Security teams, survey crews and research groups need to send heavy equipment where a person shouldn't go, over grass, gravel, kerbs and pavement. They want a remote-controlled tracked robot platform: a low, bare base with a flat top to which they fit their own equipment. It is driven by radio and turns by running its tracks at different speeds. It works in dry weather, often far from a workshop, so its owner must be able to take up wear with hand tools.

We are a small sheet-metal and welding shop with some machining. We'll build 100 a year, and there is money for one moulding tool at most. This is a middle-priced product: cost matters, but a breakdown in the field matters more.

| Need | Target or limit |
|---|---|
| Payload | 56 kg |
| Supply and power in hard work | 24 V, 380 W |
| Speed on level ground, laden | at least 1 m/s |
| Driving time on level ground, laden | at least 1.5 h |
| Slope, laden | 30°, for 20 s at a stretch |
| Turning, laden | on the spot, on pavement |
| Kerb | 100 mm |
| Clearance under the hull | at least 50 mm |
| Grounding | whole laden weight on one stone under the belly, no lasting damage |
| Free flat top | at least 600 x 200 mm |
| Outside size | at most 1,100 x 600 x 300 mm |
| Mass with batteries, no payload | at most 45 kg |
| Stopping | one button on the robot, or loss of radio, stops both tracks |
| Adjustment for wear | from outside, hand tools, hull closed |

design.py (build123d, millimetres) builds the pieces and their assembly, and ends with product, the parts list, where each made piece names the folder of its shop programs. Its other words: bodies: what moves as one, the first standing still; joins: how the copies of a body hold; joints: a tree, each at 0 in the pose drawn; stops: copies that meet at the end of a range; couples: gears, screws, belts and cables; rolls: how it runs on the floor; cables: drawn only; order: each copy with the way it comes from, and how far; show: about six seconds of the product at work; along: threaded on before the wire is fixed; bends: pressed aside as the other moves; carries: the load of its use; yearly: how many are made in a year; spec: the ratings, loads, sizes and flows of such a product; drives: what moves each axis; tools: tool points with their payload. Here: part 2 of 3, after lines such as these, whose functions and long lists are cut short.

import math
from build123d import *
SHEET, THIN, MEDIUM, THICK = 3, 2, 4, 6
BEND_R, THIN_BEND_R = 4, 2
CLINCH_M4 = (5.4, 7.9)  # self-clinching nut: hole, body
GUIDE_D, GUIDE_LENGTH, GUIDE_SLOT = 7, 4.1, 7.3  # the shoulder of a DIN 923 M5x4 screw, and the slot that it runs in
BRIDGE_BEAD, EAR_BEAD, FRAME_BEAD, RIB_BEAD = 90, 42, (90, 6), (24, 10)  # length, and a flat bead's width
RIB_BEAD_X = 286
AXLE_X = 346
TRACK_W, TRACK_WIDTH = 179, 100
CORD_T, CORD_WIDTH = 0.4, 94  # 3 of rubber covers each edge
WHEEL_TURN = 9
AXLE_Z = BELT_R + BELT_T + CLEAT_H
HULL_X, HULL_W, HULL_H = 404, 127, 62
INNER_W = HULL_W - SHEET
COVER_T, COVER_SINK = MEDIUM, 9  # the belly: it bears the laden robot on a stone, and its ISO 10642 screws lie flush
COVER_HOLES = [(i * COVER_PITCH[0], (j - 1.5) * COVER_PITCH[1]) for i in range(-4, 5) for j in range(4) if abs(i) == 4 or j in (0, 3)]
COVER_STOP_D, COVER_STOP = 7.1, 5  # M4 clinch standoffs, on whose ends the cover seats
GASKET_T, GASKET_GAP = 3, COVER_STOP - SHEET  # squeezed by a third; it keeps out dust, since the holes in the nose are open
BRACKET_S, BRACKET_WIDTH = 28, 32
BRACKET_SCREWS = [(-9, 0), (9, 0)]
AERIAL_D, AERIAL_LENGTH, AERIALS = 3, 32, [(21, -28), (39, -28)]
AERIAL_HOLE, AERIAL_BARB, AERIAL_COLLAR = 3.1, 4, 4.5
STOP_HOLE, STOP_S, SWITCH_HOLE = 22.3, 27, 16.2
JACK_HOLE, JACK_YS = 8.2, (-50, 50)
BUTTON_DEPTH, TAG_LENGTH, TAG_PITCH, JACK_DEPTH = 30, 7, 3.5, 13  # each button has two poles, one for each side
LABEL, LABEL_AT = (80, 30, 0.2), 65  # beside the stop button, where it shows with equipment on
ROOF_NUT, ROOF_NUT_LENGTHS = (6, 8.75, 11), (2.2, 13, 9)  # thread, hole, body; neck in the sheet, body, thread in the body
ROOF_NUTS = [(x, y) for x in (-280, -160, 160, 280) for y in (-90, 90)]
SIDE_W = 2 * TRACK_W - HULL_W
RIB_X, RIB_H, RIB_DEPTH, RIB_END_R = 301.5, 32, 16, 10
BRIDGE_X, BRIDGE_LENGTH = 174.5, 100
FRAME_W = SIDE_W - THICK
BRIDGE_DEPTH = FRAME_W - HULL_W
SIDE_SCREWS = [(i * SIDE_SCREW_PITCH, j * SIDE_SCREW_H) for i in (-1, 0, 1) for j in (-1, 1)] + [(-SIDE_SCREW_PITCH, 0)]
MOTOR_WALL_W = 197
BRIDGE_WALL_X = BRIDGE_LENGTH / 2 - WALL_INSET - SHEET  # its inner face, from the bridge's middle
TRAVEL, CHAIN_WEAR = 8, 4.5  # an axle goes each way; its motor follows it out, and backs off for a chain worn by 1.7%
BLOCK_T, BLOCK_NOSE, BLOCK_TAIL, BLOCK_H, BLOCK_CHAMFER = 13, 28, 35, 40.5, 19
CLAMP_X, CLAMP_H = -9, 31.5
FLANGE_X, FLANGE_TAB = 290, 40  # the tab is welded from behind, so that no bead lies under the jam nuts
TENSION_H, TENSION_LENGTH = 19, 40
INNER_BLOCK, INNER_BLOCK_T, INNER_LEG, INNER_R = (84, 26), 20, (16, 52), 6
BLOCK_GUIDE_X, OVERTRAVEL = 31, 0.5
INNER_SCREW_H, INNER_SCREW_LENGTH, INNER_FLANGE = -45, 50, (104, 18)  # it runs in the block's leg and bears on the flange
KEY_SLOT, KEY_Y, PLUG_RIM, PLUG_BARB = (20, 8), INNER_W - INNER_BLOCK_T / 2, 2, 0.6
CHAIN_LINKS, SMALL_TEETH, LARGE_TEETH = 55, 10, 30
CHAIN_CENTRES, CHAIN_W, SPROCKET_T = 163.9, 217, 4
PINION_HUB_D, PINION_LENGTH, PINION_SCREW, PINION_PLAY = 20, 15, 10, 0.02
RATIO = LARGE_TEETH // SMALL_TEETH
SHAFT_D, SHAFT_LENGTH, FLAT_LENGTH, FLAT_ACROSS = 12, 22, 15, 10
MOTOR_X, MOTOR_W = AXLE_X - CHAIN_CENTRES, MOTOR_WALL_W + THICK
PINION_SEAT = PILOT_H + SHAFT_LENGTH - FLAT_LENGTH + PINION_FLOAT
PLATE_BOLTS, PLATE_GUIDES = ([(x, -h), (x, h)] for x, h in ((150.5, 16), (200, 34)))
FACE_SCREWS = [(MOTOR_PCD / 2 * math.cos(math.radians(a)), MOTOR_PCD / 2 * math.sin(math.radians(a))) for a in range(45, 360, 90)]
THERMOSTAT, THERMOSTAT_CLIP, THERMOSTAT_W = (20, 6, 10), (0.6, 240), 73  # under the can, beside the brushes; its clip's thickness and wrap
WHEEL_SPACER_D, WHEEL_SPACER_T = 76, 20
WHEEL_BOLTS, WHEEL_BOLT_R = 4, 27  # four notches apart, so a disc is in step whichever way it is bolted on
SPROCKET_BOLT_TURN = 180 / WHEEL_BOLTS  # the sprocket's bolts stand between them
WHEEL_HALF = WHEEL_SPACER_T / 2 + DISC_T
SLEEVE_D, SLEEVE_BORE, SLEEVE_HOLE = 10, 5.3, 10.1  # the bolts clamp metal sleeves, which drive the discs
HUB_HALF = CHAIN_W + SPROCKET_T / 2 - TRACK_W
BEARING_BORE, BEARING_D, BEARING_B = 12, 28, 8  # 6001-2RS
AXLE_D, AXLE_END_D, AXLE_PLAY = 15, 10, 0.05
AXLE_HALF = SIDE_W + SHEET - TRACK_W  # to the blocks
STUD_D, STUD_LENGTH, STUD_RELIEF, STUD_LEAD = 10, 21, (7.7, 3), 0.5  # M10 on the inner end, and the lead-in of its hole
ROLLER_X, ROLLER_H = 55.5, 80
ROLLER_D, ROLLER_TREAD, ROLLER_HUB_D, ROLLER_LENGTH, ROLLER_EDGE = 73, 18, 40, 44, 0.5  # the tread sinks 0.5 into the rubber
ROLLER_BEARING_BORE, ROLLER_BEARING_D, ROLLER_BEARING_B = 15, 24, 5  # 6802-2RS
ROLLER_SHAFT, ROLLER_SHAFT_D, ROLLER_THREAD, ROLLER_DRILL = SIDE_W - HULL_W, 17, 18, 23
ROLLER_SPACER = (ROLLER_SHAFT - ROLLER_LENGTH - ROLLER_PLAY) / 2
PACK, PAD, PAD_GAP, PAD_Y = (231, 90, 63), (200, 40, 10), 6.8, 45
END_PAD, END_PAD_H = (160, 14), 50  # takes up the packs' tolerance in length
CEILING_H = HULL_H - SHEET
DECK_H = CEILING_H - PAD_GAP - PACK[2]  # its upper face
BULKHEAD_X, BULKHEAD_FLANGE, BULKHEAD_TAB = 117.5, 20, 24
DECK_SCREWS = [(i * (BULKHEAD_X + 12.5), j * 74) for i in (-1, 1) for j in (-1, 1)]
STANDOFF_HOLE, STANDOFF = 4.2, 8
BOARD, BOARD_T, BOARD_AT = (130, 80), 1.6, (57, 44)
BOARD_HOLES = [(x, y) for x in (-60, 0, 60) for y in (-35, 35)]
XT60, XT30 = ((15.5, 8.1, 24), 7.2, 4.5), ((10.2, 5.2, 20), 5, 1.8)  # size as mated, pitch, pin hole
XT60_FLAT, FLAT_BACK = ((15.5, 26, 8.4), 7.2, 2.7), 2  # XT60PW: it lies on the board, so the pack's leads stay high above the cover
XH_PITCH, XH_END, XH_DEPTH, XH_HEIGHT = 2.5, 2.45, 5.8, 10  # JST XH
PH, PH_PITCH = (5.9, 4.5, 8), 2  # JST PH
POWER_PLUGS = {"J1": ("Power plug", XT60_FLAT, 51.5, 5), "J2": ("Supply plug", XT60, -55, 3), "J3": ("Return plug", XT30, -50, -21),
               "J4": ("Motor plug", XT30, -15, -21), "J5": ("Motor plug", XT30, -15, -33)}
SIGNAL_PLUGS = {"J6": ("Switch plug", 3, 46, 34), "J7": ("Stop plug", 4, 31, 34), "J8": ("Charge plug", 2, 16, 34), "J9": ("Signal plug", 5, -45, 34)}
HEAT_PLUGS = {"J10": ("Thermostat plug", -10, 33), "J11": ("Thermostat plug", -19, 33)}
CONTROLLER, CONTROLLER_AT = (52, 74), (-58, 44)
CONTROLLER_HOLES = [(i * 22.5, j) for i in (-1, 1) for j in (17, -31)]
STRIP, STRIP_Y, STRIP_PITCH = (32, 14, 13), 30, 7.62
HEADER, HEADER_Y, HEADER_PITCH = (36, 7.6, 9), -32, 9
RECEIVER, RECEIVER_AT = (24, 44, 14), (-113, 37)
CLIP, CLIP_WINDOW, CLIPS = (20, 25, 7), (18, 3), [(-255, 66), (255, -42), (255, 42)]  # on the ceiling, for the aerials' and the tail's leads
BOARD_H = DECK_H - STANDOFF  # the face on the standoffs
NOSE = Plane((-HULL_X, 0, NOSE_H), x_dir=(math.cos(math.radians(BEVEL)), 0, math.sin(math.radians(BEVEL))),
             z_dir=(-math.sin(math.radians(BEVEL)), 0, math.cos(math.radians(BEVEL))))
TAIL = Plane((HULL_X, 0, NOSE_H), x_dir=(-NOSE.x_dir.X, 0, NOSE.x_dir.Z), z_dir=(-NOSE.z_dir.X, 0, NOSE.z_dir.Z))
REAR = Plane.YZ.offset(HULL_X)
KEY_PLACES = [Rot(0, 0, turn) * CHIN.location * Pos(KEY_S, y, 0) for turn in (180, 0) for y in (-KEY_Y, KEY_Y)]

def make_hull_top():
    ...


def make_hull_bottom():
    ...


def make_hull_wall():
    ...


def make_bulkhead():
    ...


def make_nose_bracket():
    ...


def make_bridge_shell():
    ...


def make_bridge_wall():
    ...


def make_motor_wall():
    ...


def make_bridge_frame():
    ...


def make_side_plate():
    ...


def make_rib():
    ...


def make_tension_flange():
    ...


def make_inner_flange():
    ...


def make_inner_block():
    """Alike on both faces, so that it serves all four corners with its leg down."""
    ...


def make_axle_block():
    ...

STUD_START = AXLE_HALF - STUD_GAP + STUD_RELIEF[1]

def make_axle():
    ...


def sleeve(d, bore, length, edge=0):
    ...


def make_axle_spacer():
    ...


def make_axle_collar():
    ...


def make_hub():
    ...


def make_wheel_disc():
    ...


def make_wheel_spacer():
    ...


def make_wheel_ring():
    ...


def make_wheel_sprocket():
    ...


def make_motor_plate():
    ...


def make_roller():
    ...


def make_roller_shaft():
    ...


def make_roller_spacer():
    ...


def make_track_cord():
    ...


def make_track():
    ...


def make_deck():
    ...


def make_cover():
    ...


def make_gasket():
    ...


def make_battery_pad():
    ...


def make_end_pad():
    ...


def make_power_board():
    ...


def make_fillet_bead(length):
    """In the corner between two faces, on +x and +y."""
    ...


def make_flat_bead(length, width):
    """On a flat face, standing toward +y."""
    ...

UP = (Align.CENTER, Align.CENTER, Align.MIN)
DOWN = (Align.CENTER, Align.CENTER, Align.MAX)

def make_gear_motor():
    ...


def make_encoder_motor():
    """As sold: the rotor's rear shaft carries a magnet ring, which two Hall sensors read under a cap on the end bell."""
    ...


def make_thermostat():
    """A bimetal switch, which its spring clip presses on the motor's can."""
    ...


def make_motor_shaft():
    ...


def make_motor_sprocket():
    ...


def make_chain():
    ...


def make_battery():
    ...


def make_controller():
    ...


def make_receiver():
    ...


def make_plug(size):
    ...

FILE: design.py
def make_pack_plug():
    with BuildPart() as plug:
        with Locations((0, FLAT_BACK, 0)):
            Box(*XT60_FLAT[0], align=(Align.CENTER, Align.MAX, Align.MIN))
        chamfer(plug.edges().filter_by(Axis.Y).group_by(Axis.X)[-1], XT60_FLAT[0][2] / 4)  # its key
    return plug.part


def make_blanking_plug():
    length, width = KEY_SLOT
    with BuildPart() as plug:
        for level, rim, depth in (1, PLUG_RIM, 1), (0, -0.05, SHEET), (-SHEET, PLUG_BARB, 1):
            with BuildSketch(Plane.XY.offset(level)):
                SlotOverall(length + 2 * rim, width + 2 * rim)
            extrude(amount=-depth)
        chamfer(plug.edges().group_by(Axis.Z)[0], 0.8)
    return plug.part


def make_signal_plug(ways):
    return make_plug(((ways - 1) * XH_PITCH + 2 * XH_END, XH_DEPTH, XH_HEIGHT))


def make_aerial():
    with BuildPart() as aerial:
        with BuildSketch(Plane.XY.offset(-2 * SHEET)):
            Circle(AERIAL_D / 2)
        extrude(amount=2 * SHEET + AERIAL_LENGTH)
        fillet(aerial.edges().group_by(Axis.Z)[-1], 1)
        Cylinder(AERIAL_COLLAR / 2, 1, align=UP)
        with Locations((0, 0, -SHEET)):
            Cone(AERIAL_D / 2 - 0.3, AERIAL_BARB / 2, SHEET, align=DOWN)
    return aerial.part


def make_label():
    with BuildPart() as label:
        with BuildSketch():
            RectangleRounded(*LABEL[:2], 3)
        extrude(amount=LABEL[2])
    return label.part


def make_cable_clip():
    with BuildPart() as clip:
        with BuildSketch(Plane.YZ):
            with Locations((0, CLIP[2] / 2)):
                RectangleRounded(*CLIP[1:], 1)
                Rectangle(*CLIP_WINDOW, mode=Mode.SUBTRACT)
        extrude(amount=CLIP[0] / 2, both=True)
    return clip.part


def make_panel_button(thread, head, height):
    with BuildPart() as button:
        Cylinder(thread / 2, BUTTON_DEPTH, align=DOWN)
        Cylinder(thread / 2 + 2, 2, align=UP)
        Cylinder(thread / 2 - 3, height, align=UP)
        with Locations((0, 0, height)):
            Cylinder(head / 2, height / 2, align=DOWN)
        fillet(button.edges().group_by(Axis.Z)[-1], height / 4)
        with Locations((0, 0, -BUTTON_DEPTH)), GridLocations(TAG_PITCH, 0, 4, 1):
            Box(0.8, 2.8, TAG_LENGTH, align=DOWN)
    return button.part


def make_jack():
    with BuildPart() as jack:
        Cylinder(5, 2, align=UP)
        Cylinder(4, 8, align=DOWN)
        Cylinder(3.25, JACK_DEPTH, align=DOWN)
        with BuildSketch(Plane.XY.offset(2)):
            Circle(2.85)
            Circle(1.05, mode=Mode.SUBTRACT)
        extrude(amount=-9, mode=Mode.SUBTRACT)
    return jack.part


# Standard parts
def hexagon(flats, height):
    with BuildPart() as head:
        with BuildSketch():
            RegularPolygon(flats / 2, 6, major_radius=False)
        extrude(amount=height)
        edge = flats * 0.06
        with BuildSketch(Plane.XZ):
            Polygon((0, 0), (flats / 2, 0), (flats * 0.58, edge), (flats * 0.58, height - edge), (flats / 2, height), (0, height), align=None)
        revolve(axis=Axis.Z, mode=Mode.INTERSECT)
    return head.part


def shank(d, length):
    with BuildPart() as rod:
        Cylinder(d / 2, length, align=DOWN)
        chamfer(rod.edges().group_by(Axis.Z)[0], min(0.6, d * 0.12))
    return rod.part


def make_hex_bolt(d, length):
    head, rod = hexagon(*{5: (8, 3.5), 6: (10, 4), 8: (13, 5.3)}[d]), shank(d, length)
    with BuildPart() as bolt:
        add([head, rod])
    return bolt.part


def make_round_screw(d, length, head, height, key, edge):
    rod = shank(d, length)
    with BuildPart() as screw:
        Cylinder(head / 2, height, align=UP)
        fillet(screw.edges().group_by(Axis.Z)[-1], edge)
        add(rod)
        with BuildSketch(Plane.XY.offset(height)):
            RegularPolygon(key / 2, 6, major_radius=False)
        extrude(amount=-height * 0.55, mode=Mode.SUBTRACT)
    return screw.part


def make_washer_screw(length):
    """M5 socket screw with a captive washer, which bears at z = 0."""
    plain = make_round_screw(5, length, 8.5, 5, 4, 0.5)
    with BuildPart() as screw:
        Cylinder(10 / 2, WASHER_M5, align=UP)
        with Locations((0, 0, WASHER_M5)):
            add(plain)
    return screw.part


def make_guide_screw():
    """DIN 923 M5x4, whose shoulder seats at z = 0."""
    plain = make_round_screw(5, GUIDE_LENGTH + 7, 11, 2.7, 3, 1)
    with BuildPart() as screw:
        Cylinder(GUIDE_D / 2, GUIDE_LENGTH, align=UP)
        with Locations((0, 0, GUIDE_LENGTH)):
            add(plain)
    return screw.part


def make_cover_screw():
    """ISO 10642 M4x8."""
    rod, head = shank(4, 8), 8.96
    with BuildPart() as screw:
        Cone(4 / 2, head / 2, (head - 4) / 2, align=DOWN)
        add(rod)
        with BuildSketch():
            RegularPolygon(1.25, 6, major_radius=False)
        extrude(amount=-1.5, mode=Mode.SUBTRACT)
    return screw.part


def make_set_screw(length):
    rod = shank(5, length)
    with BuildPart() as screw:
        add(rod)
        with BuildSketch():
            RegularPolygon(1.25, 6, major_radius=False)
        extrude(amount=-2.3, mode=Mode.SUBTRACT)
    return screw.part


def make_carriage_bolt():
    rod = shank(8, 30)
    with BuildPart() as bolt:
        Cylinder(18.3 / 2, 4.8, align=UP)
        fillet(bolt.edges().group_by(Axis.Z)[-1], 4)
        with BuildSketch():
            RectangleRounded(8.5, 8.5, 0.8)
        extrude(amount=-2.7)
        add(rod)
    return bolt.part


def make_nut(d, flats, height, collar=0):
    body = hexagon(flats, height)
    with BuildPart() as nut:
        add(body)
        if collar:
            with Locations((0, 0, height)):
                Cone(flats * 0.47, flats * 0.4, collar, align=UP)
        Hole(d / 2)
    return nut.part


def make_roof_nut():
    """Pressed into the roof from below, and closed, so that no screw gets through to the leads."""
    (d, hole, body), (neck, depth, threaded) = ROOF_NUT, ROOF_NUT_LENGTHS
    with BuildPart() as nut:
        Cylinder(body / 2, depth, align=UP)
        Cylinder(hole / 2, neck, align=DOWN)
        with Locations((0, 0, -neck)):
            Cylinder(d / 2, neck + threaded, align=UP, mode=Mode.SUBTRACT)
    return nut.part


def make_clinch_nut(d, hole, body):
    with BuildPart() as nut:
        Cylinder(body / 2, 2, align=UP)
        Cylinder(hole / 2, 0.9, align=DOWN)
        Hole(d / 2)
    return nut.part


# Places. In a side's frame z points outward; in a corner's frame x also points to that end.
MIDDLE = Pos(0, 0, AXLE_Z)
FLIP, HALF_TURN, ALONG_X = Rot(180, 0, 0), Rot(0, 0, 180), Rot(0, 90, 0)
SIDES = [MIDDLE * Rot(90, 0, 0), MIDDLE * HALF_TURN * Rot(90, 0, 0)]
CORNERS = [SIDES[0] * HALF_TURN, SIDES[0], SIDES[1], SIDES[1] * HALF_TURN]
SIDE_NAMES = ["left", "right"]
CORNER_NAMES = [f"{side} {end}" for side in SIDE_NAMES for end in ("front", "rear")]
ENDS = [MIDDLE * HALF_TURN, MIDDLE]
UPRIGHT = [FLIP, Pos(), Pos(), FLIP]  # turns a corner's y upward
OUTER_W = SIDE_W + SHEET
BRIDGES = [c * Pos(BRIDGE_X, 0, 0) for c in CORNERS]
MOTORS = [c * Pos(MOTOR_X, 0, MOTOR_W) for c in CORNERS]
TURNS = [WHEEL_TURN, WHEEL_TURN, -WHEEL_TURN, -WHEEL_TURN]
SHAFTS = [m * Rot(0, 0, turn * RATIO + CHAIN_LINKS % 2 * 180 / SMALL_TEETH) for m, turn in zip(MOTORS, TURNS)]
PINIONS = [s * Pos(0, 0, PINION_SEAT) for s in SHAFTS]
PLAIN, ENCODED = (0, 3), (1, 2)  # corners: one motor on each side has an encoder
AXLES = [c * Pos(AXLE_X, 0, TRACK_W) for c in CORNERS]
WHEELS = [a * Rot(0, 0, turn) for a, turn in zip(AXLES, TURNS)]
WHEEL_BOLT_PLACES = [w * Rot(0, 0, k * 360 / WHEEL_BOLTS) * Pos(WHEEL_BOLT_R, 0, 0) for w in WHEELS for k in range(WHEEL_BOLTS)]
SPROCKET_BOLT_PLACES = [w * Rot(0, 0, SPROCKET_BOLT_TURN + k * 360 / WHEEL_BOLTS) * Pos(WHEEL_BOLT_R, 0, 0) for w in WHEELS for k in range(WHEEL_BOLTS)]
TRACKS = [SIDES[0] * Pos(0, 0, w) for w in (TRACK_W, -TRACK_W)]
AXLE_ENDS = [a * turn for a in AXLES for turn in (FLIP, Pos())]  # inner, outer
BLOCKS = [a * Pos(0, 0, AXLE_HALF) for a in AXLES]
CLAMPS = [b * Pos(CLAMP_X, h, 0) for b in BLOCKS for h in (-CLAMP_H, CLAMP_H)]
INNER_BLOCKS = [a * Pos(0, 0, -AXLE_HALF - INNER_BLOCK_T / 2) * up * Pos(0, 0, -INNER_BLOCK_T / 2) for a, up in zip(AXLES, UPRIGHT)]
ON_FLANGE = Pos(FLANGE_X - THICK / 2 - AXLE_X, 0, AXLE_HALF) * Plane.YZ.location
TENSIONERS = [b * Pos(-BLOCK_TAIL, h, BLOCK_T / 2) * Rot(0, -90, 0) for b in BLOCKS for h in (-TENSION_H, TENSION_H)]
INNER_TENSIONERS = [b * Pos(FLANGE_X + THICK / 2 - AXLE_X, INNER_SCREW_H, INNER_BLOCK_T / 2) * ALONG_X for b in INNER_BLOCKS]
THERMOSTATS = [c * Pos(MOTOR_X, 0, THERMOSTAT_W) * up for c, up in zip(CORNERS, UPRIGHT)]
EDGES = [Pos(), FLIP]  # a bridge's two edges, or a corner's two ribs
ROLLERS = [c * Pos(ROLLER_X, h, TRACK_W) for c in CORNERS for h in (-ROLLER_H, ROLLER_H)]
ROLLER_ENDS = [r * turn for r in ROLLERS for turn in (FLIP, Pos())]
ON_NOSE, ON_REAR = MIDDLE * NOSE.location, MIDDLE * REAR.location
ON_BRACKET = ON_NOSE * Pos(BRACKET_S, 0, 0)
ON_STOP = MIDDLE * TAIL.location * Pos(STOP_S, 0, 0) * Rot(0, 0, 90)
ON_BOARD = Pos(*BOARD_AT, BOARD_H) * FLIP
ON_CONTROLLER = Pos(*CONTROLLER_AT, BOARD_H) * FLIP * Rot(0, 0, -90)
ON_RECEIVER = Pos(*RECEIVER_AT, DECK_H - THIN) * FLIP
STANDOFFS = [tuple(round(v, 3) for v in (e * on * Pos(*hole)).position)[:2] for e in ENDS for on, holes in ((ON_BOARD, BOARD_HOLES), (ON_CONTROLLER, CONTROLLER_HOLES)) for hole in holes]
PLUGS = {**{ref: ON_BOARD * Pos(x, y, BOARD_T) * Rot(0, 0, 90) for ref, (*_, x, y) in POWER_PLUGS.items()},
         **{ref: ON_BOARD * Pos(x, y, BOARD_T) for ref, (*_, x, y) in (SIGNAL_PLUGS | HEAT_PLUGS).items()}}
ON_COVER = MIDDLE * Pos(0, 0, -HULL_H - GASKET_GAP) * FLIP
WASHER_M5, WASHER_M8 = 1, 1.6

if __name__ == "__main__":
    hull_wall, bulkhead, ring, cord = make_hull_wall(), make_bulkhead(), make_wheel_ring(), make_track_cord()
    shell, bridge_wall, motor_wall, frame = make_bridge_shell(), make_bridge_wall(), make_motor_wall(), make_bridge_frame()
    side_plate, rib, flange, block = make_side_plate(), make_rib(), make_tension_flange(), make_axle_block()
    axle, axle_spacer, hub, disc = make_axle(), make_axle_spacer(), make_hub(), make_wheel_disc()
    wheel_spacer, sprocket, motor_plate, end_pad = make_wheel_spacer(), make_wheel_sprocket(), make_motor_plate(), make_end_pad()
    roller, roller_shaft, roller_spacer, track = make_roller(), make_roller_shaft(), make_roller_spacer(), make_track()
    motor, encoder_motor, shaft, inner_flange = make_gear_motor(), make_encoder_motor(), make_motor_shaft(), make_inner_flange()
    pinion, chain, pack, pad = make_motor_sprocket(), make_chain(), make_battery(), make_battery_pad()
    board, controller, aerial, jack = make_power_board(), make_controller(), make_aerial(), make_jack()
    xt60, xt30, xh = make_plug(XT60[0]), make_plug(XT30[0]), {ref: make_signal_plug(ways) for ref, (_, ways, *_) in SIGNAL_PLUGS.items()}
    inner_ring, outer_ring = sleeve(17.1, BEARING_BORE, BEARING_B), sleeve(BEARING_D, 17.7, BEARING_B, 0.3)
    roller_inner, roller_outer = sleeve(17.9, ROLLER_BEARING_BORE, ROLLER_BEARING_B), sleeve(ROLLER_BEARING_D, 18.3, ROLLER_BEARING_B, 0.3)
    wheel_sleeve, inner_screw = sleeve(SLEEVE_D, SLEEVE_BORE, 2 * WHEEL_HALF), make_round_screw(6, INNER_SCREW_LENGTH, 10, 6, 5, 0.5)
    inner_block, collar, guide_screw, plate_bolt = make_inner_block(), make_axle_collar(), make_guide_screw(), make_washer_screw(12)
    pack_plug, ph, thermostat, blanking_plug = make_pack_plug(), make_plug(PH), make_thermostat(), make_blanking_plug()
    bridge_bead, ear_bead, frame_bead, rib_bead = make_fillet_bead(BRIDGE_BEAD), make_fillet_bead(EAR_BEAD), make_flat_bead(*FRAME_BEAD), make_flat_bead(*RIB_BEAD)
    m5_bolt, tension_screw, roller_bolt = make_hex_bolt(5, 10), make_hex_bolt(6, TENSION_LENGTH), make_hex_bolt(8, 20)
    clamp_bolt, clamp_nut, jam_nut, m5_nut = make_carriage_bolt(), make_nut(8, 13, 6.8, 2.4), make_nut(6, 10, 5.2), make_nut(5, 8, 4.7, 1.5)
    motor_screw, wheel_bolt = make_round_screw(5, 12, 9.5, 2.75, 3, 2.2), make_round_screw(5, 80, 8.5, 5, 4, 0.5)
    cover_screw, board_screw = make_cover_screw(), make_round_screw(3, 6, 5.5, 3, 2.5, 0.3)
    axle_screw, pinion_screw, deck_screw = make_set_screw(10), make_set_screw(6), make_round_screw(4, 12, 7.6, 2.2, 2.5, 1.8)
    standoff, cover_stop, jack_nut = sleeve(STANDOFF_HOLE, 3, STANDOFF), sleeve(COVER_STOP_D, 4, COVER_STOP), make_nut(8, 13, 4)
    clinch_nut, m8_washer, clip = make_clinch_nut(4, *CLINCH_M4), sleeve(16, 8.4, WASHER_M8), make_cable_clip()
    roof_nut, cap_screw, bracket_screw = make_roof_nut(), make_round_screw(5, 10, 8.5, 5, 4, 0.5), make_round_screw(5, 14, 9.5, 2.75, 3, 2.2)
    assembly = Compound(children=[
        MIDDLE * make_hull_top(),  # Hull top-1
        *[MIDDLE * Pos(x, y, CEILING_H) * FLIP * roof_nut for x, y in ROOF_NUTS],  # Roof nut
        MIDDLE * make_hull_bottom(),  # Hull bottom-1
        *[s * Pos(0, 0, INNER_W) * hull_wall for s in SIDES],  # Hull wall
        *[e * Pos(BULKHEAD_X, 0, 0) * bulkhead for e in ENDS],  # Bulkhead
        *[MIDDLE * Pos(x, y, -CEILING_H) * FLIP * cover_stop for x, y in COVER_HOLES],  # Cover stop
        ON_BRACKET * make_nose_bracket(),  # Nose bracket-1
        *[ON_BRACKET * Pos(s, y, SHEET) * bracket_screw for s, y in BRACKET_SCREWS],  # Bracket screw
        *[ON_BRACKET * Pos(s, y, -SHEET) * FLIP * m5_nut for s, y in BRACKET_SCREWS],  # Bracket nut
        *[b * Pos(0, 0, HULL_W) * shell for b in BRIDGES],  # Bridge shell
        *[b * Pos(BRIDGE_WALL_X + SHEET, 0, HULL_W) * Rot(0, -90, 0) * bridge_wall for b in BRIDGES],  # Bridge wall
        *[b * Pos(0, 0, MOTOR_WALL_W) * motor_wall for b in BRIDGES],  # Motor wall
        *[b * Pos(0, 0, FRAME_W) * frame for b in BRIDGES],  # Bridge frame
        *[s * Pos(0, 0, SIDE_W) * side_plate for s in SIDES],  # Side plate
        *[s * Pos(0, h + SHEET / 2, OUTER_W) * Rot(90, 0, 0) * rib for s in SIDES for h in (-RIB_H, RIB_H)],  # Rib
        *[a * ON_FLANGE * flange for a in AXLES],  # Tension flange
        *[a * FLIP * ON_FLANGE * inner_flange for a in AXLES],  # Inner flange
        *[b * Pos(BRIDGE_WALL_X + SHEET, 0, HULL_W + BRIDGE_DEPTH / 2) * edge * Pos(0, -CEILING_H, 0) * bridge_bead for b in BRIDGES for edge in EDGES],  # Bridge bead
        *[b * Pos(0, 0, FRAME_W) * edge * Pos(BEND_R, HULL_H, 0) * ALONG_X * frame_bead for b in BRIDGES for edge in EDGES],  # Frame bead
        *[c * Pos(RIB_BEAD_X, 0, OUTER_W + RIB_DEPTH / 2) * edge * Pos(0, RIB_H + SHEET / 2, 0) * ALONG_X * rib_bead for c in CORNERS for edge in EDGES],  # Rib bead
        *[c * Pos(ROLLER_X, 0, INNER_W) * Rot(0, 0, turn) * Pos(0, HULL_H, 0) * ALONG_X * ear_bead for c in CORNERS for turn in (0, 180)],  # Ear bead
        *[b * Pos(x, h, OUTER_W) * m5_bolt for b in BRIDGES for x, h in SIDE_SCREWS],  # Side screw
        *[b * block for b in BLOCKS],  # Axle block
        *[c * Pos(0, 0, -SHEET) * FLIP * clamp_bolt for c in CLAMPS],  # Clamp bolt
        *[c * Pos(0, 0, BLOCK_T) * m8_washer for c in CLAMPS],  # Clamp washer
        *[c * Pos(0, 0, BLOCK_T + WASHER_M8) * clamp_nut for c in CLAMPS],  # Clamp nut
        *[t * Pos(0, 0, TENSION_LENGTH) * tension_screw for t in TENSIONERS],  # Tension screw
        *[t * Pos(0, 0, AXLE_X - BLOCK_TAIL - FLANGE_X - THICK / 2) * FLIP * jam_nut for t in TENSIONERS],  # Jam nut
        *[b * Pos((AXLE_END_D - AXLE_PLAY) / 2 + 10, 0, BLOCK_T / 2) * ALONG_X * axle_screw for b in BLOCKS],  # Axle screw
        *[b * inner_block for b in INNER_BLOCKS],  # Inner block
        *[t * Pos(0, 0, INNER_SCREW_LENGTH) * inner_screw for t in INNER_TENSIONERS],  # Inner screw
        *[a * Pos(x, 0, -AXLE_HALF) * guide_screw for a in AXLES for x in (-BLOCK_GUIDE_X, BLOCK_GUIDE_X)],  # Block guide screw
        *[MIDDLE * place * blanking_plug for place in KEY_PLACES],  # Blanking plug
        *[a * axle for a in AXLES],  # Axle
        *[a * Pos(0, 0, HUB_HALF) * axle_spacer for a in AXLES],  # Axle spacer
        *[a * Pos(0, 0, HULL_W - TRACK_W) * collar for a in AXLES],  # Axle collar
        *[e * Pos(0, 0, HUB_HALF - BEARING_B) * inner_ring for e in AXLE_ENDS],  # Bearing inner ring
        *[e * Pos(0, 0, HUB_HALF - BEARING_B) * outer_ring for e in AXLE_ENDS],  # Bearing outer ring
        *[w * hub for w in WHEELS],  # Hub
        *[w * turn * Pos(0, 0, WHEEL_SPACER_T / 2) * disc for w in WHEELS for turn in (FLIP, Pos())],  # Wheel disc
        *[w * Pos(0, 0, -WHEEL_SPACER_T / 2) * wheel_spacer for w in WHEELS],  # Wheel spacer
        *[w * Pos(0, 0, HUB_HALF - SPROCKET_T) * sprocket for w in WHEELS],  # Wheel sprocket
        *[p * Pos(0, 0, HUB_HALF) * cap_screw for p in SPROCKET_BOLT_PLACES],  # Sprocket bolt
        *[w * FLIP * Pos(0, 0, WHEEL_HALF) * ring for w in WHEELS],  # Wheel ring
        *[p * Pos(0, 0, -WHEEL_HALF) * wheel_sleeve for p in WHEEL_BOLT_PLACES],  # Wheel sleeve
        *[p * Pos(0, 0, HUB_HALF - SPROCKET_T) * wheel_bolt for p in WHEEL_BOLT_PLACES],  # Wheel bolt
        *[p * FLIP * Pos(0, 0, WHEEL_HALF + SHEET) * m5_nut for p in WHEEL_BOLT_PLACES],  # Wheel nut
        *[MOTORS[c] * motor for c in PLAIN],  # Gear motor
        *[SHAFTS[c] * shaft for c in PLAIN],  # Motor shaft
        *[MOTORS[c] * encoder_motor for c in ENCODED],  # Encoder motor
        *[SHAFTS[c] * shaft for c in ENCODED],  # Encoder motor shaft
        *[m * motor_plate for m in MOTORS],  # Motor plate
        *[m * Pos(x, h, MEDIUM) * motor_screw for m in MOTORS for x, h in FACE_SCREWS],  # Motor screw
        *[c * Pos(x, h, MOTOR_W + MEDIUM) * plate_bolt for c in CORNERS for x, h in PLATE_BOLTS],  # Plate bolt
        *[c * Pos(x, h, MOTOR_W) * guide_screw for c in CORNERS for x, h in PLATE_GUIDES],  # Plate guide screw
        *[t * thermostat for t in THERMOSTATS],  # Motor thermostat
        *[p * pinion for p in PINIONS],  # Motor sprocket
        *[p * Pos(FLAT_ACROSS - SHAFT_D / 2 + 6, 0, PINION_SCREW) * ALONG_X * pinion_screw for p in PINIONS],  # Sprocket screw
        *[c * Pos(AXLE_X, 0, CHAIN_W) * (FLIP if turn < 0 else Pos()) * chain for c, turn in zip(CORNERS, TURNS)],  # Chain
        *[r * roller for r in ROLLERS],  # Roller
        *[r * roller_shaft for r in ROLLERS],  # Roller shaft
        *[e * Pos(0, 0, ROLLER_LENGTH / 2 - ROLLER_BEARING_B) * roller_inner for e in ROLLER_ENDS],  # Roller inner ring
        *[e * Pos(0, 0, ROLLER_LENGTH / 2 - ROLLER_BEARING_B) * roller_outer for e in ROLLER_ENDS],  # Roller outer ring
        *[e * Pos(0, 0, ROLLER_SHAFT / 2 - ROLLER_SPACER) * roller_spacer for e in ROLLER_ENDS],  # Roller spacer
        *[e * Pos(0, 0, AXLE_HALF) * m8_washer for e in ROLLER_ENDS],  # Roller washer
        *[e * Pos(0, 0, AXLE_HALF + WASHER_M8) * roller_bolt for e in ROLLER_ENDS],  # Roller bolt
        *[t * track for t in TRACKS],  # Track
        *[t * cord for t in TRACKS],  # Track cord
        *[MIDDLE * Pos(0, y, CEILING_H - PAD[2]) * pad for y in (-PAD_Y, PAD_Y)],  # Battery pad
        *[e * Plane.YZ.location * Pos(0, END_PAD_H, BULKHEAD_X - GASKET_T) * end_pad for e in ENDS],  # End pad
        *[e * Pos(0, PACK[1] / 2 + 0.25, DECK_H) * pack for e in ENDS],  # Battery
        *[MIDDLE * Pos(x, y, DECK_H + THIN) * clinch_nut for x, y in DECK_SCREWS],  # Clinch nut
        MIDDLE * Pos(0, 0, DECK_H - THIN) * make_deck(),  # Deck-1
        *[MIDDLE * Pos(x, y, DECK_H - THIN) * FLIP * deck_screw for x, y in DECK_SCREWS],  # Deck screw

        *[MIDDLE * Pos(x, y, DECK_H) * FLIP * standoff for x, y in STANDOFFS],  # Standoff
        *[e * ON_BOARD * board for e in ENDS],  # Power board
        *[e * PLUGS["J1"] * pack_plug for e in ENDS],  # Power plug
        *[e * PLUGS["J2"] * xt60 for e in ENDS],  # Supply plug
        *[e * PLUGS["J3"] * xt30 for e in ENDS],  # Return plug
        *[e * PLUGS[ref] * xt30 for e in ENDS for ref in ("J4", "J5")],  # Motor plug
        *[e * PLUGS["J6"] * xh["J6"] for e in ENDS],  # Switch plug
        *[e * PLUGS["J7"] * xh["J7"] for e in ENDS],  # Stop plug
        *[e * PLUGS["J8"] * xh["J8"] for e in ENDS],  # Charge plug
        *[e * PLUGS["J9"] * xh["J9"] for e in ENDS],  # Signal plug
        *[e * PLUGS[ref] * ph for e in ENDS for ref in HEAT_PLUGS],  # Thermostat plug
        *[e * ON_CONTROLLER * controller for e in ENDS],  # Motor controller
        *[MIDDLE * Pos(x, y, BOARD_H - BOARD_T) * FLIP * board_screw for x, y in STANDOFFS],  # Board screw
        MIDDLE * ON_RECEIVER * make_receiver(),  # Receiver-1
        *[ON_NOSE * Pos(s, y, 0) * aerial for s, y in AERIALS],  # Aerial
        *[MIDDLE * Pos(x, y, CEILING_H) * FLIP * clip for x, y in CLIPS],  # Cable clip
        ON_STOP * make_panel_button(22, 32, 20),  # Stop button-1
        ON_STOP * Pos(0, 0, -SHEET) * FLIP * make_nut(22, 26, 4),  # Stop button nut-1
        ON_STOP * Pos(LABEL_AT, 0, 0) * make_label(),  # Drilling label-1
        ON_REAR * make_panel_button(16, 13, 6),  # Main switch-1
        ON_REAR * Pos(0, 0, -SHEET) * FLIP * make_nut(16, 19, 4),  # Main switch nut-1
        *[ON_REAR * Pos(y, 0, 0) * jack for y in JACK_YS],  # Charge jack
        *[ON_REAR * Pos(y, 0, -SHEET) * FLIP * jack_nut for y in JACK_YS],  # Jack nut
        MIDDLE * Pos(0, 0, -HULL_H - GASKET_T) * make_gasket(),  # Gasket-1
        ON_COVER * make_cover(),  # Cover-1
        *[ON_COVER * Pos(x, y, COVER_T) * cover_screw for x, y in COVER_HOLES],  # Cover screw
    ])


def copies(piece, index=0, each=1):
    """The names of the index-th run of so many copies."""
    return [f"{piece}-{index * each + k + 1}" for k in range(each)]


def one(piece, index=0):
    return f"{piece}-{index + 1}"


def point(place, x=0, y=0, z=0):
    return [round(v, 3) for v in (place * Pos(x, y, z)).position]


def way(place, x=0, y=0, z=0):
    return [round(v, 6) for v in (place * Pos(x, y, z)).position - place.position]


def made(name, material, finish, **more):
    return {name: {"folder": name.lower().replace(" ", "_"), "material": material, "finish": finish, **more}}


def bought(name, what, finish="zinc steel", **more):
    return {name: {"bought": what, "finish": finish, **more}}


def thread(d, pitch, start, end, male=False):
    return {"male": male, "d": d, "pitch": pitch, "from": list(start), "to": list(end)}


SHEET_ALLOY, BAR_ALLOY, BRUSHED = "aluminium 5052-H32", "aluminium 6061-T6", "brushed aluminium"
MOTOR = "52 mm gear motor 24 V 49 W 285 rpm, 12:1 planetary gearbox"
ENCODER_MOTOR = f"{MOTOR}, with its two-channel Hall encoder 5 V on the rear shaft"
MOTOR_THREADS = [thread(5, 0.8, (x, y, 0), (x, y, -10)) for x, y in FACE_SCREWS]
# Laser-cut edges are deburred. Every screw that has no lock nut or jam nut goes in with medium thread locker.
PIECES = {
    **{k: v for name in ("Hull top", "Hull bottom", "Hull wall", "Bulkhead", "Nose bracket", "Bridge shell", "Bridge wall", "Motor wall", "Bridge frame",
                         "Side plate", "Rib", "Tension flange", "Inner flange", "Motor plate", "Wheel ring", "Deck", "Cover") for k, v in made(name, SHEET_ALLOY, BRUSHED).items()},
    **made("Axle block", BAR_ALLOY, "aluminium"),
    **made("Inner block", BAR_ALLOY, "aluminium", threads=[thread(STUD_D, 1.5, (0, 0, 0), (0, 0, INNER_BLOCK_T))]),
    **made("Axle", "steel C45", "zinc steel", threads=[thread(STUD_D, 1.5, (0, 0, -STUD_START), (0, 0, -AXLE_HALF - STUD_LENGTH), True)]),
    **made("Axle spacer", BAR_ALLOY, "aluminium"),
    **made("Axle collar", BAR_ALLOY, "aluminium"),
    **made("Hub", BAR_ALLOY, "aluminium"),
    **made("Wheel disc", "HDPE", "black plastic"),  # UHMW polyethylene
    **made("Wheel spacer", "HDPE", "black plastic"),  # UHMW polyethylene
    **made("Wheel sprocket", "steel C45", "zinc steel"),
    **made("Roller", "acetal (POM)", "black plastic"),
    **made("Roller shaft", BAR_ALLOY, "aluminium"),
    **made("Roller spacer", "acetal (POM)", "black plastic"),
    **made("Track", "rubber NR", "black rubber"),
    **made("Gasket", "foam", "black rubber"),
    **made("Battery pad", "foam", "black rubber"),
    **made("End pad", "foam", "black rubber"),
    **made("Power board", "FR4", "green plastic"),
    **{k: v for name, grams in (("Bridge bead", 2), ("Frame bead", 1), ("Rib bead", 0.5), ("Ear bead", 1))
       for k, v in bought(name, "TIG filler rod ER5356, as deposited", "aluminium", material="aluminium", grams=grams).items()},
    **bought("Track cord", f"endless aramid cord ply {CORD_WIDTH} x {CORD_T}, rubberised", "black rubber", material="fabric", grams=100, flexible=True),
    **bought("Gear motor", MOTOR, "steel", material="steel", grams=1230, threads=MOTOR_THREADS),
    **bought("Motor shaft", MOTOR, "steel", material="steel", grams=40),
    **bought("Encoder motor", ENCODER_MOTOR, "steel", material="steel", grams=1255, threads=MOTOR_THREADS),
    **bought("Encoder motor shaft", ENCODER_MOTOR, "steel", material="steel", grams=40),
    **bought("Motor thermostat", "bimetal thermostat 85 C, normally closed, 24 V 1 A, with spring clip for 52 mm", "steel", material="spring steel", grams=9, flexible=True),
    **bought("Motor sprocket", "motor sprocket ANSI 35, 10 hardened teeth, D bore 12 x 10", "blackened steel", material="steel", grams=36,
             threads=[thread(5, 0.8, (FLAT_ACROSS - SHAFT_D / 2, 0, PINION_SCREW), (PINION_HUB_D / 2, 0, PINION_SCREW))]),
    **bought("Chain", f"roller chain ANSI 35, {CHAIN_LINKS} links with connecting link and offset link", "blackened steel", material="steel", grams=177),
    **bought("Bearing inner ring", "BEARING 6001", "steel"),
    **bought("Bearing outer ring", "BEARING 6001", "steel"),
    **bought("Roller inner ring", "BEARING 6802", "steel"),
    **bought("Roller outer ring", "BEARING 6802", "steel"),
    **bought("Wheel sleeve", f"round spacer for M5, {SLEEVE_D} x {2 * WHEEL_HALF:g}", "aluminium", material="aluminium", grams=9),
    **bought("Battery", "NiMH battery pack 24 V 10 Ah with thermal cut-out and 40 A fuse", "#2f6b3a plastic", material="PVC", grams=3400),
    **bought("Motor controller", "regenerative motor controller 24 V 45 A, one channel, with I2t limit, brake output, CAN, logic supply, encoder and latching stop inputs",
             "#d9541e plastic", material="FR4", grams=90),
    **bought("Receiver", "radio receiver 2.4 GHz 5 V with fail-safe and adhesive pad", "black plastic", material="ABS", grams=15),
    **bought("Aerial", "whip aerial 2.4 GHz in a snap-in sleeve, with lead and U.FL plug", "black plastic", material="TPE", grams=1),
    **bought("Cable clip", "self-adhesive flat cable clip 18 x 3", "white plastic", material="PA6", grams=2),
    **bought("Power plug", "XT60 plug and right-angle socket 60 A, pins on the board", "yellow plastic", material="PA6", grams=8),
    **bought("Supply plug", "XT60 plug and socket 60 A, pins on the lead", "yellow plastic", material="PA6", grams=7),
    **bought("Return plug", "XT30 plug and socket 30 A, pins on the board", "yellow plastic", material="PA6", grams=2),
    **bought("Motor plug", "XT30 plug and socket 30 A, pins on the lead", "yellow plastic", material="PA6", grams=2),
    **{k: v for name, ways, *_ in SIGNAL_PLUGS.values() for k, v in bought(name, f"JST XH plug and socket, {ways} way, 3 A", "white plastic", material="PA6", grams=1).items()},
    **bought("Thermostat plug", "JST PH plug and socket, 2 way, 2 A", "white plastic", material="PA6", grams=0.5),
    **bought("Blanking plug", f"oblong blanking plug {KEY_SLOT[0]} x {KEY_SLOT[1]} for {SHEET} mm sheet", "black rubber", material="TPE", grams=1),
    **bought("Stop button", "emergency stop button 22 mm, latching, two NC contacts, 24 V 3 A", "red plastic", material="PA6", grams=35, threads=[thread(22, 1, (0, 0, 0), (0, 0, -BUTTON_DEPTH), True)]),
    **bought("Stop button nut", "panel nut M22x1", material="brass", grams=6, threads=[thread(22, 1, (0, 0, 0), (0, 0, 4))]),
    **bought("Main switch", "latching push switch 16 mm, two poles, 24 V 3 A", "steel", material="stainless steel", grams=16, threads=[thread(16, 1, (0, 0, 0), (0, 0, -BUTTON_DEPTH), True)]),
    **bought("Main switch nut", "panel nut M16x1", material="brass", grams=4, threads=[thread(16, 1, (0, 0, 0), (0, 0, 4))]),
    **bought("Charge jack", "JACK 5.5x2.1", "black plastic"),
    **bought("Jack nut", "ISO4035 M8x1"),
    **bought("Side screw", "ISO4017 M5x10"),
    **bought("Clamp bolt", "cup head square neck bolt ISO 8678 M8x30", material="steel", grams=18, threads=[thread(8, 1.25, (0, 0, -6), (0, 0, -30), True)]),
    **bought("Clamp washer", "ISO7089 M8"),
    **bought("Clamp nut", "ISO7040 M8"),
    **bought("Tension screw", f"ISO4017 M6x{TENSION_LENGTH}"),
    **bought("Jam nut", "ISO4032 M6"),
    **bought("Inner screw", f"ISO4762 M6x{INNER_SCREW_LENGTH}"),  # fully threaded, with a nylon locking patch
    **{k: v for name in ("Block guide screw", "Plate guide screw")
       for k, v in bought(name, "shoulder screw DIN 923 M5x4 with hexagon socket", material="steel", grams=4, threads=[thread(5, 0.8, (0, 0, 0), (0, 0, -7), True)]).items()},
    **bought("Axle screw", "ISO4026 M5x10", "blackened steel"),
    **bought("Wheel bolt", "ISO4762 M5x80", "blackened steel"),
    **bought("Sprocket bolt", "ISO4762 M5x10"),
    **bought("Wheel nut", "ISO7040 M5"),
    **bought("Motor screw", "ISO7380 M5x12"),
    **bought("Plate bolt", "socket screw with captive washer ISO 10644 M5x12", material="steel", grams=4, threads=[thread(5, 0.8, (0, 0, 0), (0, 0, WASHER_M5 - 12), True)]),
    **bought("Sprocket screw", "ISO4026 M5x6", "blackened steel"),
    **bought("Roller washer", "ISO7089 M8"),
    **bought("Roller bolt", "ISO4017 M8x20"),
    **bought("Clinch nut", "CLINCH M4"),
    **bought("Roof nut", f"blind self-clinching nut M6 for {SHEET} mm sheet", material="steel", grams=8),
    **bought("Drilling label", f"self-adhesive outdoor label {LABEL[0]} x {LABEL[1]}, printed: Do not drill the top, batteries below. Use the M6 nuts, screws at most 8 mm into the roof",
             "yellow plastic", material="PVC", grams=1),
    **bought("Deck screw", "ISO7380 M4x12"),  # long enough to start before the pads are squeezed
    **bought("Standoff", f"STANDOFF M3x{STANDOFF}"),
    **bought("Board screw", "ISO4762 M3x6"),
    **bought("Cover stop", f"STANDOFF M4x{COVER_STOP}"),
    **bought("Cover screw", "ISO10642 M4x8"),
    **bought("Bracket screw", "ISO7380 M5x14"),
    **bought("Bracket nut", "ISO7040 M5"),
}

ROLLER_NAMES = [f"{corner} roller {k}" for corner in CORNER_NAMES for k in (1, 2)]
SCREW_NAMES = [f"{corner} tension screw {k}" for corner in CORNER_NAMES for k in (1, 2, 3)]  # the first is the inner one
MOTOR_COPIES = {c: [one(case, k), one(shaft, k)] for corners, case, shaft in ((PLAIN, "Gear motor", "Motor shaft"), (ENCODED, "Encoder motor", "Encoder motor shaft"))
                for k, c in enumerate(corners)}
BODIES = {"frame": ["Hull top-1"]}
JOINTS, STOPS, COUPLES, DRIVES = [], [], [], []
for c, name in enumerate(CORNER_NAMES):
    slide, wheel, shaft_name, mount, track_name = f"{name} slide", f"{name} wheel", f"{name} motor", f"{name} motor slide", one("Track", c // 2)
    BODIES[slide] = [*(one(piece, c) for piece in ("Axle", "Axle screw", "Axle block", "Inner block", "Axle spacer", "Axle collar")),
                     *(n for piece in ("Bearing inner ring", "Block guide screw", "Clamp bolt", "Clamp washer", "Clamp nut") for n in copies(piece, c, 2))]
    BODIES[wheel] = [*(one(piece, c) for piece in ("Hub", "Wheel spacer", "Wheel ring", "Wheel sprocket")), *copies("Wheel disc", c, 2), *copies("Bearing outer ring", c, 2),
                     *(n for piece in ("Wheel sleeve", "Wheel bolt", "Wheel nut", "Sprocket bolt") for n in copies(piece, c, WHEEL_BOLTS))]
    BODIES[mount] = [MOTOR_COPIES[c][0], one("Motor plate", c), one("Motor thermostat", c), *copies("Motor screw", c, 4)]
    BODIES[shaft_name] = [MOTOR_COPIES[c][1], one("Motor sprocket", c), one("Sprocket screw", c)]
    # A slide moves once its set screw, two clamp nuts and axle are eased, a motor once its two plate bolts are; these aren't joints
    JOINTS += [{"name": slide, "type": "slide", "on": "frame", "moves": slide, "at": point(AXLES[c]), "axis": way(AXLES[c], x=1), "range": [-TRAVEL, TRAVEL],
                "after": {screw: -360 * TRAVEL for screw in SCREW_NAMES[3 * c:3 * c + 3]}, "holds_by": [one("Axle block", c), one("Side plate", c // 2)]},
               {"name": wheel, "type": "hinge", "on": slide, "moves": wheel, "at": point(AXLES[c]), "axis": [0, -1, 0]},
               {"name": mount, "type": "slide", "on": "frame", "moves": mount, "at": point(MOTORS[c]), "axis": way(MOTORS[c], x=1), "range": [-CHAIN_WEAR, TRAVEL],
                "holds_by": [one("Motor plate", c), one("Motor wall", c)]},
               {"name": shaft_name, "type": "hinge", "on": mount, "moves": shaft_name, "at": point(MOTORS[c]), "axis": [0, -1, 0]}]
    STOPS += [{"joint": slide, "at": end, "between": [one("Clamp bolt", 2 * c), one("Side plate", c // 2)]} for end in (-TRAVEL, TRAVEL)]
    STOPS += [{"joint": mount, "at": end, "between": [one("Motor plate", c), one("Plate guide screw", 2 * c)]} for end in (-CHAIN_WEAR, TRAVEL)]
    if c % 2:
        COUPLES.append({"follows": wheel, "drive": f"{CORNER_NAMES[c - 1]} wheel", "between": [one("Wheel disc", 2 * c), one("Wheel disc", 2 * c - 2)], "belt": track_name})
    COUPLES.append({"follows": shaft_name, "drive": wheel, "between": [one("Motor sprocket", c), one("Wheel sprocket", c)], "belt": one("Chain", c)})
    # 1.07 N m rated and 285 rpm, through the chain at 97%. Of the 10.6 N m at stall, 17 A, the controller's limit leaves 7.8, at 12.5 A.
    DRIVES.append({"joint": wheel, "by": MOTOR_COPIES[c], "rated": 3.1, "peak": 22.6, "speed": 285 * 6 / RATIO, "brake": False})
for k, name in enumerate(ROLLER_NAMES):
    BODIES[name] = [one("Roller", k), *copies("Roller outer ring", k, 2)]
    JOINTS.append({"name": name, "type": "hinge", "on": "frame", "moves": name, "at": point(ROLLERS[k]), "axis": [0, -1, 0]})
    COUPLES.append({"follows": name, "drive": f"{CORNER_NAMES[k // 2]} wheel", "between": [one("Roller", k), one("Wheel disc", k)], "belt": one("Track", k // 4)})
for k, name in enumerate(SCREW_NAMES):
    c, outer, n = k // 3, k % 3 > 0, k // 3 * 2 + k % 3 - 1
    place, locked = (TENSIONERS[n], {"holds_by": [one("Jam nut", n), one("Tension flange", c)]}) if outer else (INNER_TENSIONERS[c], {})
    BODIES[name] = [one("Tension screw", n) if outer else one("Inner screw", c)]
    JOINTS.append({"name": name, "type": "screw", "on": "frame" if outer else f"{CORNER_NAMES[c]} slide", "moves": name, "at": point(place), "axis": way(place, z=-1), "pitch": 1,
                   "range": [-360 * TRAVEL, 360 * TRAVEL], "after": {f"{CORNER_NAMES[c]} slide": TRAVEL}, **locked})

# All welds are TIG: fillets, plugs at the tabs, and a slot weld above and below each motor wall. Only the beads that show are drawn
JOINS = [[wall, other, "weld"] for wall in copies("Hull wall", 0, 2) for other in ("Hull top-1", "Hull bottom-1", "Bulkhead-1", "Bulkhead-2")]
JOINS += [["Hull top-1", "Hull bottom-1", "weld"]]
for c in range(len(CORNERS)):
    JOINS += [[one("Bridge shell", c), other, "weld"] for other in (one("Motor wall", c), one("Bridge wall", c), one("Bridge frame", c), one("Hull wall", c // 2))]
    JOINS += [[one("Bridge wall", c), one("Hull wall", c // 2), "weld"], [one("Rib", c), one("Side plate", c // 2), "weld"],
              [one("Inner flange", c), one("Hull wall", c // 2), "weld"], [one("Tension flange", c), one("Side plate", c // 2), "weld"]]
    JOINS += [[one("Tension flange", c), name, "weld"] for name in copies("Rib", c // 2, 2)]
    JOINS += [[name, one("Hub", c), "press"] for name in copies("Bearing outer ring", c, 2)]
    JOINS += [[one("Motor wall", c), one("Bridge wall", c), "weld"], [one("Motor thermostat", c), MOTOR_COPIES[c][0], "clamp"]]
    JOINS += [[name, one("Bridge shell", c), "weld"] for piece in ("Bridge bead", "Frame bead") for name in copies(piece, c, 2)]
    JOINS += [[name, one("Hull wall", c // 2), "weld"] for name in copies("Ear bead", c, 2)]
    JOINS += [[name, rib, "weld"] for name, rib in zip(copies("Rib bead", c, 2), copies("Rib", c // 2, 2)[::round(-way(CORNERS[c], y=1)[2])])]
JOINS += [[one("Track", k), one("Track cord", k), "overmould"] for k in (0, 1)]
JOINS += [[name, one("Roller", k), "press"] for k in range(len(ROLLERS)) for name in copies("Roller outer ring", k, 2)]
JOINS += [[name, "Hull bottom-1", "press"] for name in copies("Cover stop", 0, len(COVER_HOLES))]
JOINS += [[one("Clinch nut", k), one("Bulkhead", k // 2), "press"] for k in range(len(DECK_SCREWS))]
JOINS += [[name, "Deck-1", "press"] for name in copies("Standoff", 0, len(STANDOFFS))]
JOINS += [[name, "Hull top-1", "snap"] for name in copies("Aerial", 0, 2)]
JOINS += [[name, "Hull top-1", "press"] for name in copies("Roof nut", 0, len(ROOF_NUTS))]
JOINS += [["Drilling label-1", "Hull top-1", "glue"]]
JOINS += [[name, "Hull bottom-1", "snap"] for name in copies("Blanking plug", 0, len(KEY_PLACES))]
JOINS += [[name, "Hull top-1", "glue"] for name in copies("Cable clip", 0, len(CLIPS))]
PLUG_NAMES = [name for name, *_ in (POWER_PLUGS | SIGNAL_PLUGS | HEAT_PLUGS).values()]
BOARD_PLUGS = [[n for name in dict.fromkeys(PLUG_NAMES) for n in copies(name, s, PLUG_NAMES.count(name))] for s in (0, 1)]
JOINS += [[name, one("Power board", s), "solder"] for s in (0, 1) for name in BOARD_PLUGS[s]]
JOINS += [[one("End pad", k), one("Bulkhead", k), "glue"] for k in (0, 1)]
JOINS += [["Battery pad-1", "Hull top-1", "glue"], ["Battery pad-2", "Hull top-1", "glue"], ["Gasket-1", "Hull bottom-1", "glue"], ["Receiver-1", "Deck-1", "glue"]]

ABOVE, BELOW, AHEAD, BEHIND = [0, 0, 1], [0, 0, -1], [-1, 0, 0], [1, 0, 0]


def put(names, direction=None, travel=40):
    names = [names] if isinstance(names, str) else names
    return {"put": names, "from": direction, "travel": travel} if direction else {"put": names}


def through_hatch(names, *moves):
    """From its place by these moves, and then down out of the hull."""
    return {"put": [names] if isinstance(names, str) else names, "path": [*moves, [0, 0, -150]]}


def bead_steps(piece, c):
    return [put(name, way(CORNERS[c], y=side), 10) for name, side in zip(copies(piece, c, 2), (1, -1))]


def hull_steps():
    steps = [put("Hull top-1"), put(copies("Roof nut", 0, len(ROOF_NUTS)), BELOW, 20)]
    for k in 0, 1:
        steps += [{"group": f"bulkhead {k + 1}", "steps": [put(one("Bulkhead", k)), put(copies("Clinch nut", k, 2), ABOVE, 80)]}, put(f"@bulkhead {k + 1}", BELOW, 140)]
    for s, side in enumerate(SIDES):
        wall = [put(one("Hull wall", s)), put(copies("Inner flange", s, 2), way(side, z=-1))]
        steps += [{"group": f"{SIDE_NAMES[s]} wall", "steps": wall}, put(f"@{SIDE_NAMES[s]} wall", way(side, z=1), 60)]
    steps += [{"group": "bottom", "steps": [put("Hull bottom-1"), put(copies("Cover stop", 0, len(COVER_HOLES)), ABOVE, 20)]}, put("@bottom", BELOW)]
    for c, corner in enumerate(CORNERS):
        bridge = [put(one("Bridge shell", c)), put(one("Motor wall", c), way(corner, x=1), 110),
                  put(one("Bridge wall", c), way(corner, x=1)), put(copies("Bridge bead", c, 2), way(corner, x=1), 10),
                  put(one("Bridge frame", c), way(corner, z=1)), *bead_steps("Frame bead", c)]
        steps += [*bead_steps("Ear bead", c), {"group": f"{CORNER_NAMES[c]} bridge", "steps": bridge}, put(f"@{CORNER_NAMES[c]} bridge", way(corner, z=1))]
    return steps


def inner_block_steps(c):
    """The block gets its tension screw on the bench; held to the wall, it takes its guide screws from outside."""
    corner, name = CORNERS[c], f"{CORNER_NAMES[c]} inner block"
    return [{"group": name, "steps": [put(one("Inner block", c)), put(one("Inner screw", c), way(corner, x=1), 50)]},
            through_hatch(f"@{name}", way(corner, z=-45), way(corner, x=-70)), put(copies("Block guide screw", c, 2), way(corner, z=1), 20)]


def outer_block_steps(c):
    block = BLOCKS[c]
    out = way(block, z=1)
    return [put(one("Axle block", c), out), put(copies("Clamp bolt", c, 2), way(block, z=-1)), put(copies("Clamp washer", c, 2), out, 20),
            put(copies("Clamp nut", c, 2), out, 20), put(copies("Jam nut", c, 2), out, 20), put(copies("Tension screw", c, 2), way(block, x=-1), 46)]


def motor_steps(c):
    """Plate and sprocket are fitted on the bench; the motor then goes into its bridge leads first, and is screwed on from outside."""
    corner, name = CORNERS[c], f"{CORNER_NAMES[c]} motor"
    out = way(corner, z=1)
    unit = [put(MOTOR_COPIES[c]), put(one("Motor plate", c), out), put(copies("Motor screw", c, 4), out, 20),
            put(one("Motor sprocket", c), out), put(one("Sprocket screw", c), way(PINIONS[c], x=1), 12)]
    return [{"group": name, "steps": unit}, {"put": [f"@{name}"], "path": [way(corner, x=TRAVEL - 1), way(corner, z=200)]},
            put(copies("Plate guide screw", c, 2), out), put(copies("Plate bolt", c, 2), out), put(one("Motor thermostat", c), BELOW, 100)]


def wheel_steps(c):
    name, out, back = f"{CORNER_NAMES[c]} wheel", way(CORNERS[c], z=1), way(CORNERS[c], z=-1)
    bearing = lambda k: [one("Bearing inner ring", 2 * c + k), one("Bearing outer ring", 2 * c + k)]
    wheel = [put(one("Hub", c)), put(one("Wheel disc", 2 * c + 1), back, 80), put(one("Wheel spacer", c), back, 60), put(one("Wheel disc", 2 * c), back),
             put(copies("Wheel sleeve", c, WHEEL_BOLTS), back, 70), put(one("Wheel ring", c), back),
             put(copies("Wheel bolt", c, WHEEL_BOLTS), out, 90), put(copies("Wheel nut", c, WHEEL_BOLTS), back, 20),
             put(one("Wheel sprocket", c), out), put(copies("Sprocket bolt", c, WHEEL_BOLTS), out, 20),
             put(bearing(0), back, 20), put(one("Axle", c), out, 135), put(bearing(1), out, 50),
             put(one("Axle collar", c), back, 50), put(one("Axle spacer", c), out)]
    return [{"group": name, "steps": wheel}, put(f"@{name}", out, 60)]


def track_steps(s):
    """The loose wheels are laid into the limp track on the bench, and the three go on as one; so no lug crosses a rim. They come off the same way.
    A key in their outer ends screws the two axles into the inner blocks, by turns."""
    name, corners = f"{SIDE_NAMES[s]} track", (2 * s, 2 * s + 1)
    track = {"group": name, "steps": [put(one("Track cord", s)), {"put": [one("Track", s)], "in_place": "poured"}]}  # moulded round its cord
    steps = [{"group": f"{name} unit", "steps": [*(step for c in corners for step in wheel_steps(c)), track, {"put": [f"@{name}"], "in_place": "wound"}]},
             put(f"@{name} unit", way(SIDES[s], z=1), 140)]
    return steps + [{"put": [one("Chain", c)], "in_place": "threaded"} for c in corners]


def roller_steps(k):
    """A roller goes in between the bridges, and then up or down into its lane."""
    name, out, back = ROLLER_NAMES[k], way(ROLLERS[k], z=1), way(ROLLERS[k], z=-1)
    bearing = lambda j: [one("Roller inner ring", 2 * k + j), one("Roller outer ring", 2 * k + j)]
    roller = [put(one("Roller", k)), put(bearing(0), back, 20), put(one("Roller shaft", k), out, 80), put(bearing(1), out, 50),
              put(one("Roller spacer", 2 * k), back), put(one("Roller spacer", 2 * k + 1), out)]
    return [{"group": name, "steps": roller}, {"put": [f"@{name}"], "path": [way(ROLLERS[k], y=-25 if k % 2 else 25), way(ROLLERS[k], z=120)]},
            put(one("Roller washer", 2 * k), back, 20), put(one("Roller bolt", 2 * k), back, 30)]


def side_steps(s):
    name, out, corners = f"{SIDE_NAMES[s]} side plate", way(SIDES[s], z=1), (2 * s, 2 * s + 1)
    plate = [put(one("Side plate", s)), put(copies("Rib", s, 2), out), put(copies("Tension flange", s, 2), out),
             *(step for c in corners for step in bead_steps("Rib bead", c)), *(step for c in corners for step in outer_block_steps(c))]
    return [*track_steps(s), *(step for k in range(4 * s, 4 * s + 4) for step in roller_steps(k)),
            {"group": name, "steps": plate}, put(f"@{name}", out), put(copies("Side screw", s, 2 * len(SIDE_SCREWS)), out, 20),
            put(copies("Roller washer", s, 8)[1::2], out, 20), put(copies("Roller bolt", s, 8)[1::2], out, 30),
            *(put(one("Axle screw", c), way(CORNERS[c], x=1), 30) for c in corners)]


ORDER = hull_steps()
for c in range(len(CORNERS)):
    ORDER += inner_block_steps(c) + motor_steps(c)
ORDER += side_steps(0) + side_steps(1)
ORDER += [
    *(put(one("Blanking plug", k), way(place, z=1), 20) for k, place in enumerate(KEY_PLACES)),
    put("Nose bracket-1", way(ON_NOSE, z=1), 20),
    put(copies("Bracket screw", 0, 2), way(ON_NOSE, z=1), 40),
    through_hatch(copies("Bracket nut", 0, 2), way(ON_NOSE, z=-15), [80, 0, 0]),
    put(copies("Aerial", 0, 2), way(ON_NOSE, z=1), 20),
    put(copies("Cable clip", 0, len(CLIPS)), BELOW, 140),
    put("Stop button-1", way(ON_STOP, z=1), 50),
    through_hatch("Stop button nut-1", way(ON_STOP, z=-45), [-80, 0, 0]),
    put("Drilling label-1", way(ON_STOP, z=1), 20),
    put(["Main switch-1", "Charge jack-1", "Charge jack-2"], BEHIND, 50),
    through_hatch(["Main switch nut-1", "Jack nut-1", "Jack nut-2"], [-100, 0, 0]),
    put(copies("Battery pad", 0, 2), BELOW, 140),
    *(through_hatch(one("End pad", k), way(end, x=-10)) for k, end in enumerate(ENDS)),
    put(copies("Battery", 0, 2), BELOW, 140),
    {"group": "deck", "steps": [
        put("Deck-1"),
        put(copies("Standoff", 0, len(STANDOFFS)), ABOVE, 20),
        *({"group": f"board {s + 1}", "steps": [put(one("Power board", s)), put(BOARD_PLUGS[s], BELOW, 20)]} for s in (0, 1)),
        put("@board 1", BELOW),
        put("@board 2", BELOW),
        put([*copies("Motor controller", 0, 2), "Receiver-1"], BELOW),
        put(copies("Board screw", 0, len(STANDOFFS)), BELOW)]},
    put("@deck", BELOW, 100),
    put(copies("Deck screw", 0, len(DECK_SCREWS)), BELOW, 80),
    put("Gasket-1", BELOW),
    put("Cover-1", BELOW),
    put(copies("Cover screw", 0, len(COVER_HOLES)), BELOW, 20),
]


def lead(d, colour, *corners, start="frame", frame=MIDDLE):
    """A cable through these corners (x, y, height from the axles), with bends of over three diameters; up to its first bend it rides on start."""
    points = [(frame * Pos(c)).position for c in corners]
    ways = [(b - a).normalized() for a, b in zip(points, points[1:])]
    through = [(points[0], ways[0])]
    for corner, before, after in zip(points[1:], ways, ways[1:]):
        reach = 3.2 * d * math.tan(math.radians(before.get_angle(after)) / 2)
        through += [(corner - before * reach, before), (corner + after * reach, after)]
    through.append((points[-1], ways[-1]))
    apart = through[:1] + [b for a, b in zip(through, through[1:]) if (b[0] - a[0]).length > 0.5]
    return {"d": d, "finish": f"{colour} plastic", "through": [[start if k < 3 else "frame", [round(v, 2) for v in p], [round(v, 4) for v in w]] for k, (p, w) in enumerate(apart)]}


def rise(place, x, y, z, depth):
    """The last two corners of a lead that rises from this depth to a point of a unit under the deck."""
    end = (place * Pos(x, y, z)).position
    return [(end.X, end.Y, depth), tuple(end)]


def to_power_plug(ref, pole, depth):
    size, pitch, _ = POWER_PLUGS[ref][1]
    return rise(PLUGS[ref], pole * pitch / 2, 0, size[2], depth)


def to_signal_plug(ref, pole, depth, turn=Pos()):
    """To its last (1) or first (-1) way, or its middle (0)."""
    return rise(turn * PLUGS[ref], pole * (SIGNAL_PLUGS[ref][1] - 1) * XH_PITCH / 2, 0, XH_HEIGHT, depth)


def to_strip(terminal, depth):
    return rise(ON_CONTROLLER, (terminal - 1.5) * STRIP_PITCH, STRIP_Y, BOARD_T + STRIP[2], depth)


def to_header(socket, depth, turn=Pos()):
    return rise(turn * ON_CONTROLLER, (socket - 1.5) * HEADER_PITCH, HEADER_Y, BOARD_T + HEADER[2], depth)


def to_receiver(x, y, depth):
    return rise(ON_RECEIVER, x, y, RECEIVER[2], depth)
